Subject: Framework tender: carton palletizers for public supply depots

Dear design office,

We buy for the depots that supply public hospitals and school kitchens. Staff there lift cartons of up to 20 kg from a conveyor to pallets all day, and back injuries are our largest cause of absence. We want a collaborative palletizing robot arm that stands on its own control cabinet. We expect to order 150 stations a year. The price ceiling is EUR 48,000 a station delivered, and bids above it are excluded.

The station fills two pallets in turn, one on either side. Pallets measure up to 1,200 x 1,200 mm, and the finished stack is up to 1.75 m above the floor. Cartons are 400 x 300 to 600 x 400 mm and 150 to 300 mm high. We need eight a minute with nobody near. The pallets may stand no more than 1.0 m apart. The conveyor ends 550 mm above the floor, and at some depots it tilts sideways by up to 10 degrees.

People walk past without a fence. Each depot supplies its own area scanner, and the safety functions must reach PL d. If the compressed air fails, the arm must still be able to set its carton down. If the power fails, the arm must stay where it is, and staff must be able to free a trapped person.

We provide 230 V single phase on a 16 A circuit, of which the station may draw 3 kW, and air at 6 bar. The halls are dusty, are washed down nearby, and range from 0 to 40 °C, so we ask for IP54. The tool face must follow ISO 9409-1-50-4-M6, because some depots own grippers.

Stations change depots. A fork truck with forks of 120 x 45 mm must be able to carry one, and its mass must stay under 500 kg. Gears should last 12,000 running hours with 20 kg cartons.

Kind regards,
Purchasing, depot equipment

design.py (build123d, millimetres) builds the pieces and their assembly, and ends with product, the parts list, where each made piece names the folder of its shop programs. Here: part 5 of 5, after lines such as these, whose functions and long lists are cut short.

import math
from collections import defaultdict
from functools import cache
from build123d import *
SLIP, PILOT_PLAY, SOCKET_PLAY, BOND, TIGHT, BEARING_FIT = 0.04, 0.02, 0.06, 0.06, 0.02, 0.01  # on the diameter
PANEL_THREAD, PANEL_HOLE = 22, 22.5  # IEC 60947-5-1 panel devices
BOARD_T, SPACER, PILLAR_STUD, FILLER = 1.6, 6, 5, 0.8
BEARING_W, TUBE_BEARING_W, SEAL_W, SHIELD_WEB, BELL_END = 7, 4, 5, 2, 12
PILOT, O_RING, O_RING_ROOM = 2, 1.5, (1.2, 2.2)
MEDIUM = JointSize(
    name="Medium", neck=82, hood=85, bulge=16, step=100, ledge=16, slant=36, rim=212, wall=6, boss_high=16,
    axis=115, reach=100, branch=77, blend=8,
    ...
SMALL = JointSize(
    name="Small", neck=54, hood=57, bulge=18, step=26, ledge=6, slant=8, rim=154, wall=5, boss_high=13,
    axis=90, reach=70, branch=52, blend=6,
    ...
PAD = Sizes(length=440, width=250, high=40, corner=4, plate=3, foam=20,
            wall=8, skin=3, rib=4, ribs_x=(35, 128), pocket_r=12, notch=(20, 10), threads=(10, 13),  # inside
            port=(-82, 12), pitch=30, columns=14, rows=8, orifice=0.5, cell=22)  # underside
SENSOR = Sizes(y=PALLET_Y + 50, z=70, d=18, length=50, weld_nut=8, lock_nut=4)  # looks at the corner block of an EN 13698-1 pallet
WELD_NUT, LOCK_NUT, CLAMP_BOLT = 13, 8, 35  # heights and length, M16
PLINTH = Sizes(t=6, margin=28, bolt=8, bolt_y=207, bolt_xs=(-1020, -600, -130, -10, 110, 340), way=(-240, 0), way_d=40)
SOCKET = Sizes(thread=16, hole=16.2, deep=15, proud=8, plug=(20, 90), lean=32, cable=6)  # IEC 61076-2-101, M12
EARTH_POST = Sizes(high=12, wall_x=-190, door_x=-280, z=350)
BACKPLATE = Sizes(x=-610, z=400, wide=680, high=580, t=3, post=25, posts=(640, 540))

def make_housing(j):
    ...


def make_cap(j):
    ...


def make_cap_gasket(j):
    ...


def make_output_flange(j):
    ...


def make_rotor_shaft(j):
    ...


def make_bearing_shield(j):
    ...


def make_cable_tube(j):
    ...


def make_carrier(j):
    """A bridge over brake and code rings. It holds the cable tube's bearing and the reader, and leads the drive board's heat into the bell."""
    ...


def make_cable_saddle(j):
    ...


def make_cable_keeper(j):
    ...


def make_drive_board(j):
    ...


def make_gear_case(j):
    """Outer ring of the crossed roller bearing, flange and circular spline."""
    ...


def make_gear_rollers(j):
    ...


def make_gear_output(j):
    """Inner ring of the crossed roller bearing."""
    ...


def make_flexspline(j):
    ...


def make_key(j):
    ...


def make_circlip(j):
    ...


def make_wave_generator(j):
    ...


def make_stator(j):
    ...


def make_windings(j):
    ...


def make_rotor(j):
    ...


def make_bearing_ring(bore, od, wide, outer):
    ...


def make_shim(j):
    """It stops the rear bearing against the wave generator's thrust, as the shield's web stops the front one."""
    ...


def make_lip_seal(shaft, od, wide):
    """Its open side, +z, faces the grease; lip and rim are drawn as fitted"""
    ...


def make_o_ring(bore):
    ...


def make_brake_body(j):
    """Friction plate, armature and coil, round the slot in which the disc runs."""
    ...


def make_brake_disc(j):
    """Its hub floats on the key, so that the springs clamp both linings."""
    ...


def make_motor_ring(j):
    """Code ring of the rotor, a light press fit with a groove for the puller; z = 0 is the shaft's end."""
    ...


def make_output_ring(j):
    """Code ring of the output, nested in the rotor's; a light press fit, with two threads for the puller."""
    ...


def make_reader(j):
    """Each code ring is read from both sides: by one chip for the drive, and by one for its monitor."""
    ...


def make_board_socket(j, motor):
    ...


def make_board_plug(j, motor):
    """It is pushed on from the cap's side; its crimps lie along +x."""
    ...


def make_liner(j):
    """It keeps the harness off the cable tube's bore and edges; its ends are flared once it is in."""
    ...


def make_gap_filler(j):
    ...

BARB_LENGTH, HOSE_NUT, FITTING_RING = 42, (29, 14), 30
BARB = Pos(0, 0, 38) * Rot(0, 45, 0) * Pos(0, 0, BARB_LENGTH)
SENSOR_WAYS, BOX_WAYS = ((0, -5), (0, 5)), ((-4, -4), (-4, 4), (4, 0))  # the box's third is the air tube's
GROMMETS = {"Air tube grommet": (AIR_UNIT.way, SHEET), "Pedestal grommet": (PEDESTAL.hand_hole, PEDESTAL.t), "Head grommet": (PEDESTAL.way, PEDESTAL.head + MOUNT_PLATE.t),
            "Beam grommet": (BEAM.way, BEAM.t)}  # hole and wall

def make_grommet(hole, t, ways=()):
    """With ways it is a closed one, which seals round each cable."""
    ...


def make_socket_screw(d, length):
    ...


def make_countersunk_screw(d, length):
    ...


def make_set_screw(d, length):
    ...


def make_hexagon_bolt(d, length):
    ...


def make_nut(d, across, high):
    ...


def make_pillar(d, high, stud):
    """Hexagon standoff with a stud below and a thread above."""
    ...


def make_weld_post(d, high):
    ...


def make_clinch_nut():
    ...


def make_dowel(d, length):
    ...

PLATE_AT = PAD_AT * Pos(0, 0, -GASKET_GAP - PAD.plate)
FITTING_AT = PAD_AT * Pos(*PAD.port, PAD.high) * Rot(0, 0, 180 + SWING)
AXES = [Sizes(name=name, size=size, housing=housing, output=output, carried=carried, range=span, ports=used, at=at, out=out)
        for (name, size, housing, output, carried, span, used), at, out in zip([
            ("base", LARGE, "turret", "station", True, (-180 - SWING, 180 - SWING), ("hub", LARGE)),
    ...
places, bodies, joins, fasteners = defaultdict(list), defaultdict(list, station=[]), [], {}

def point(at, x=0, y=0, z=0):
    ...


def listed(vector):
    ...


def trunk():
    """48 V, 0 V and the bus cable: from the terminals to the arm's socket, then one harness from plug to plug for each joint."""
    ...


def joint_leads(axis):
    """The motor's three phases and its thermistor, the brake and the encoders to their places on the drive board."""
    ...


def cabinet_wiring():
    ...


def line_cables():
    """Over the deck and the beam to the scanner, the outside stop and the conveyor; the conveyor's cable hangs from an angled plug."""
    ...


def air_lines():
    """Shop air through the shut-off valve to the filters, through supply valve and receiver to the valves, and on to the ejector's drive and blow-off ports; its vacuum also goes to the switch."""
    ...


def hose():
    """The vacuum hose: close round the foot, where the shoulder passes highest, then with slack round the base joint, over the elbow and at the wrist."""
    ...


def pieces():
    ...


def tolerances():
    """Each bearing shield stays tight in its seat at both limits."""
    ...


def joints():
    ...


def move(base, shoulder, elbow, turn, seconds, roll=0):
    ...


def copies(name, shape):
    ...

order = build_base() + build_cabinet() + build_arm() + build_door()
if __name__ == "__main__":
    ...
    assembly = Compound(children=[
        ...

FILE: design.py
        *copies("Medium tube seal", make_lip_seal(MEDIUM.tube[0], *MEDIUM.tube_seal)),  # Medium tube seal
        *copies("Medium shaft seal", make_lip_seal(*MEDIUM.bearing, SEAL_W)),  # Medium shaft seal
        *copies("Medium neck seal", make_lip_seal(MEDIUM.socket.d - SOCKET_PLAY, *MEDIUM.seal)),  # Medium neck seal
        *copies("Small housing", make_housing(SMALL)),  # Small housing
        *copies("Small cap", make_cap(SMALL)),  # Small cap
        *copies("Small cap gasket", make_cap_gasket(SMALL)),  # Small cap gasket
        *copies("Small output flange", make_output_flange(SMALL)),  # Small output flange
        *copies("Small rotor shaft", make_rotor_shaft(SMALL)),  # Small rotor shaft
        *copies("Small bearing shield", make_bearing_shield(SMALL)),  # Small bearing shield
        *copies("Small cable tube", make_cable_tube(SMALL)),  # Small cable tube
        *copies("Small carrier", make_carrier(SMALL)),  # Small carrier
        *copies("Small gap filler", make_gap_filler(SMALL)),  # Small gap filler
        *copies("Small drive board", make_drive_board(SMALL)),  # Small drive board
        *copies("Small cable saddle", make_cable_saddle(SMALL)),  # Small cable saddle
        *copies("Small cable keeper", make_cable_keeper(SMALL)),  # Small cable keeper
        *copies("Small liner", make_liner(SMALL)),  # Small liner
        *copies("Small supply socket", make_board_socket(SMALL, False)),  # Small supply socket
        *copies("Small supply plug", make_board_plug(SMALL, False)),  # Small supply plug
        *copies("Small motor socket", make_board_socket(SMALL, True)),  # Small motor socket
        *copies("Small motor plug", make_board_plug(SMALL, True)),  # Small motor plug
        *copies("Small gear case", make_gear_case(SMALL)),  # Small gear case
        *copies("Small gear rollers", make_gear_rollers(SMALL)),  # Small gear rollers
        *copies("Small gear output", make_gear_output(SMALL)),  # Small gear output
        *copies("Small flexspline", make_flexspline(SMALL)),  # Small flexspline
        *copies("Small wave generator", make_wave_generator(SMALL)),  # Small wave generator
        *copies("Small stator", make_stator(SMALL)),  # Small stator
        *copies("Small windings", make_windings(SMALL)),  # Small windings
        *copies("Small rotor", make_rotor(SMALL)),  # Small rotor
        *copies("Small shim", make_shim(SMALL)),  # Small shim
        *copies("Small key", make_key(SMALL)),  # Small key
        *copies("Small circlip", make_circlip(SMALL)),  # Small circlip
        *copies("Small brake body", make_brake_body(SMALL)),  # Small brake body
        *copies("Small brake disc", make_brake_disc(SMALL)),  # Small brake disc
        *copies("Small motor code ring", make_motor_ring(SMALL)),  # Small motor code ring
        *copies("Small output code ring", make_output_ring(SMALL)),  # Small output code ring
        *copies("Small encoder reader", make_reader(SMALL)),  # Small encoder reader
        *copies("Small bearing inner ring", make_bearing_ring(*SMALL.bearing, BEARING_W, False)),  # Small bearing inner ring
        *copies("Small bearing outer ring", make_bearing_ring(*SMALL.bearing, BEARING_W, True)),  # Small bearing outer ring
        *copies("Small tube bearing inner ring", make_bearing_ring(*SMALL.tube_bearing, TUBE_BEARING_W, False)),  # Small tube bearing inner ring
        *copies("Small tube bearing outer ring", make_bearing_ring(*SMALL.tube_bearing, TUBE_BEARING_W, True)),  # Small tube bearing outer ring
        *copies("Small O-ring", make_o_ring(SMALL.gear.body)),  # Small O-ring
        *copies("Small socket ring", make_o_ring(SMALL.socket.d - 2 * O_RING)),  # Small socket ring
        *copies("Small tube seal", make_lip_seal(SMALL.tube[0], *SMALL.tube_seal)),  # Small tube seal
        *copies("Small shaft seal", make_lip_seal(*SMALL.bearing, SEAL_W)),  # Small shaft seal
        *copies("Small neck seal", make_lip_seal(SMALL.socket.d - SOCKET_PLAY, *SMALL.seal)),  # Small neck seal
        *copies("Panel nut", make_nut(PANEL_THREAD, 27, 5)),  # Panel nut
        *copies("Weld nut M16", make_nut(16, 24, WELD_NUT)),  # Weld nut M16
        *copies("Lock nut M16", make_nut(16, 24, LOCK_NUT)),  # Lock nut M16
        *copies("Sensor nut", make_nut(SENSOR.d, 24, SENSOR.lock_nut)),  # Sensor nut
        *copies("Weld nut M18", make_nut(SENSOR.d, 24, SENSOR.weld_nut)),  # Weld nut M18
        *copies("Socket nut", make_nut(SOCKET.thread, 19, 3)),  # Socket nut
        *copies("Clinch nut M4", make_clinch_nut()),  # Clinch nut M4
        *copies("Fitting ring", make_o_ring(FITTING_RING)),  # Fitting ring
        *copies("Weld post", make_weld_post(6, BACKPLATE.post)),  # Weld post
        *copies("Earth post", make_weld_post(4, EARTH_POST.high)),  # Earth post
        *copies("Air tube grommet", make_grommet(*GROMMETS["Air tube grommet"])),  # Air tube grommet
        *copies("Pedestal grommet", make_grommet(*GROMMETS["Pedestal grommet"])),  # Pedestal grommet
        *copies("Head grommet", make_grommet(*GROMMETS["Head grommet"])),  # Head grommet
        *copies("Plinth grommet", make_grommet(PLINTH.way_d, PLINTH.t, SENSOR_WAYS)),  # Plinth grommet
        *copies("Beam grommet", make_grommet(*GROMMETS["Beam grommet"])),  # Beam grommet
        *copies("Nut M16", make_nut(16, 24, 14.8)),  # Nut M16
        *copies("Dowel 3x10", make_dowel(3, 10)),  # Dowel 3x10
        *copies("Dowel 4x6", make_dowel(4, 6)),  # Dowel 4x6
        *copies("Dowel 6x8", make_dowel(6, 8)),  # Dowel 6x8
        *copies("Dowel 6x16", make_dowel(6, 16)),  # Dowel 6x16
        *copies("Dowel 8x30", make_dowel(8, 30)),  # Dowel 8x30
        *copies("Bolt M16x35", make_hexagon_bolt(16, 35)),  # Bolt M16x35
        *copies("Countersunk screw M4x12", make_countersunk_screw(4, 12)),  # Countersunk screw M4x12
        *copies("Countersunk screw M5x20", make_countersunk_screw(5, 20)),  # Countersunk screw M5x20
        *copies("Set screw M6x10", make_set_screw(6, 10)),  # Set screw M6x10
        *copies("Set screw M8x12", make_set_screw(8, 12)),  # Set screw M8x12
        *copies("Set screw M8x16", make_set_screw(8, 16)),  # Set screw M8x16
        *copies("Set screw M10x16", make_set_screw(10, 16)),  # Set screw M10x16
        *copies("Pillar M3x6", make_pillar(3, 6, PILLAR_STUD)),  # Pillar M3x6
        *copies("Pillar M4x20", make_pillar(4, 20, 8)),  # Pillar M4x20
        *copies("Pillar M4x59", make_pillar(4, 59, 8)),  # Pillar M4x59
        *copies("Screw M12x45", make_socket_screw(12, 45)),  # Screw M12x45
        *copies("Screw M3x16", make_socket_screw(3, 16)),  # Screw M3x16
        *copies("Screw M3x20", make_socket_screw(3, 20)),  # Screw M3x20
        *copies("Screw M3x25", make_socket_screw(3, 25)),  # Screw M3x25
        *copies("Screw M3x30", make_socket_screw(3, 30)),  # Screw M3x30
        *copies("Screw M3x35", make_socket_screw(3, 35)),  # Screw M3x35
        *copies("Screw M3x45", make_socket_screw(3, 45)),  # Screw M3x45
        *copies("Screw M3x6", make_socket_screw(3, 6)),  # Screw M3x6
        *copies("Screw M4x10", make_socket_screw(4, 10)),  # Screw M4x10
        *copies("Screw M4x14", make_socket_screw(4, 14)),  # Screw M4x14
        *copies("Screw M4x25", make_socket_screw(4, 25)),  # Screw M4x25
        *copies("Screw M4x30", make_socket_screw(4, 30)),  # Screw M4x30
        *copies("Screw M4x40", make_socket_screw(4, 40)),  # Screw M4x40
        *copies("Screw M4x8", make_socket_screw(4, 8)),  # Screw M4x8
        *copies("Screw M5x10", make_socket_screw(5, 10)),  # Screw M5x10
        *copies("Screw M5x20", make_socket_screw(5, 20)),  # Screw M5x20
        *copies("Screw M6x12", make_socket_screw(6, 12)),  # Screw M6x12
        *copies("Screw M6x20", make_socket_screw(6, 20)),  # Screw M6x20
        *copies("Screw M6x30", make_socket_screw(6, 30)),  # Screw M6x30
        *copies("Screw M8x10", make_socket_screw(8, 10)),  # Screw M8x10
        *copies("Screw M8x14", make_socket_screw(8, 14)),  # Screw M8x14
        *copies("Screw M8x25", make_socket_screw(8, 25)),  # Screw M8x25
    ])
    # Rails
    #   230 V 16 A: cord, gland, main switch, breaker, mains filter, both supplies. The cord's earth goes by the switch's earth terminal to the terminal strip, and on to backplate, wall, door and the arm's socket.
    #   48 V 62 A: drive supply, 63 A fuse, two contactors in series, terminal strip with the shunt, the arm's socket, then the red and blue cores from board to board:
    #     10 mm2 on 70 A plugs to base and shoulder; from the shoulder's 30 A fuse 6 mm2 on 40 A plugs to the elbow; from its 15 A fuse 1.5 mm2 on 20 A plugs to the wrist.
    #   24 V 10 A: logic supply, buffer and branch breaker, in 2.5 mm2. Its branches, in 0.75 mm2: controller 3 A; its inputs and outputs 2 A; screen 1 A; safety controller 2 A;
    #     and in the bus cable's 0.14 mm2, the boards' logic 1 A and the brake release 1 A. That cable has eight cores: these two, 0 V, earth, the drives' CAN FD and the monitors' own RS-485.
    #     The CAN FD comes to the arm's socket from the controller, the RS-485 from the safety controller.
    #     Each bus ends in 120 ohm, in its master and on the last board, whose DIP switch alone is closed. On each board the earth goes by the rear pillar and the carrier, whose threads and feet are masked, to the housing.
    # Harnesses
    #   Extra-fine torsion cores for 720 degrees a metre, clamped to the carriers before both plugs. Each is threaded through its joint on the bench, before its contacts go into the hub's plug, and stays with that joint.
    # Loads
    #   Each motor (40, 14 or 7 A at its gear's rating; 87, 37 or 17 A for the seconds of its peak): its own board's bridge, three phase leads of 10, 6 or 1.5 mm2 on one plug. Its thermistor: white lead.
    #   Each brake: two switches in series on the board, pulsed to 24 V to lift and to 12 V to hold, red lead. Each encoder reader: 5 V and a serial line to each processor, black lead.
    #   Screen, buttons, lamps, fan, valves, vacuum switch, the receiver's pressure switch, pallet sensors and the conveyor's socket: one cable each to the controller.
    # Safety
    #   On each board a second processor checks place, speed and current, and can cut the gate supply and close the brake by itself.
    #   Stop button, outside stop, scanner or guard, and the pendant's enabling switch: two channels each to the safety controller, which also hears the six monitors.
    #   A person in the scanner's field slows or halts the arm. A stop is of category 1: the motors brake, then both contactors drop and the brakes close; the vacuum stays on.
    #   Without drive power: the key selects one axis, and while the release button is held, its violet lead feeds the brakes from the buffer. That axis's board lifts its brake,
    #     shorts the windings above 5 degrees a second, so that the link only sinks, and its monitor closes the brake above 10. The main switch's auxiliary contact shuts the buffer off, and the key starts it.
    #   Without 24 V the supply valve shuts, and the receiver empties through the ejector. For service the shut-off valve is padlocked.
    # Mains and signal cables have several cores and are drawn as one; their small plugs and the hose's ends under their nuts are not drawn
    cables = [hose(), *trunk(), *[lead for axis in AXES for lead in joint_leads(axis)], *cabinet_wiring(), *line_cables(), *air_lines()]
    product = {
        "name": "Collaborative carton palletizer", "yearly": 150,
        "pieces": pieces(), "bodies": dict(bodies), "joins": joins, "joints": joints(), "cables": cables, "order": order, "tolerances": tolerances(),
        "couples": [{"follows": f"{a.name} rotor", "drive": a.name, "ratio": a.size.gear.ratio * (1 if a.carried else -1), "between": a.mesh, "unit": True} for a in AXES],
        # Rated is the gear's torque for 10000 hours at 2000 rpm. At long reach shoulder and elbow hold more than that, and less than their peak.
        # Over a 1.75 m pallet of 20 kg cartons their cube-mean weight torques are 450 and 205 N m; with a fifth more for acceleration, at a mean 500 rpm, the gears last 36000 and 15000 hours
        "drives": [{"joint": a.name, "by": a.motor, "rated": a.size.gear.rated, "peak": a.size.gear.peak, "speed": a.size.speed, "brake": True} for a in AXES],
        "tools": [{"on": "Foam pad-1", "at": listed(point(PLATE_AT, z=-PAD.foam)), "payload_kg": 20}],
        "show": [move(0, -30, 0, 0, 0.7), move(-92, -30, 0, -90, 1.2), move(-92, -8, -10, -90, 0.6), move(-92, -32, 5, -90, 0.6),
                 move(0, -30, 0, 0, 1.2, roll=20), move(0, 0, 0, 0, 0.7), move(0, -30, 0, 0, 0.7), move(95, -30, 0, 90, 1.2), move(95, 4, -12, 90, 0.8),
                 move(95, -30, 0, 90, 0.7), move(0, -30, 0, 0, 1.2), move(0, 0, 0, 0, 0.7)],
        "spec": {"grams": 420000, "volts": 230, "watts": 3000, "ip": 54,
                 "flows": [{"of": "air", "bar": 0.6, "in": listed(point(PLATE_AT, PAD.pitch / 2, PAD.pitch / 2, -PAD.foam / 2)), "out": listed(point(FITTING_AT * BARB, z=-5)), "bore": PAD.orifice}]}}
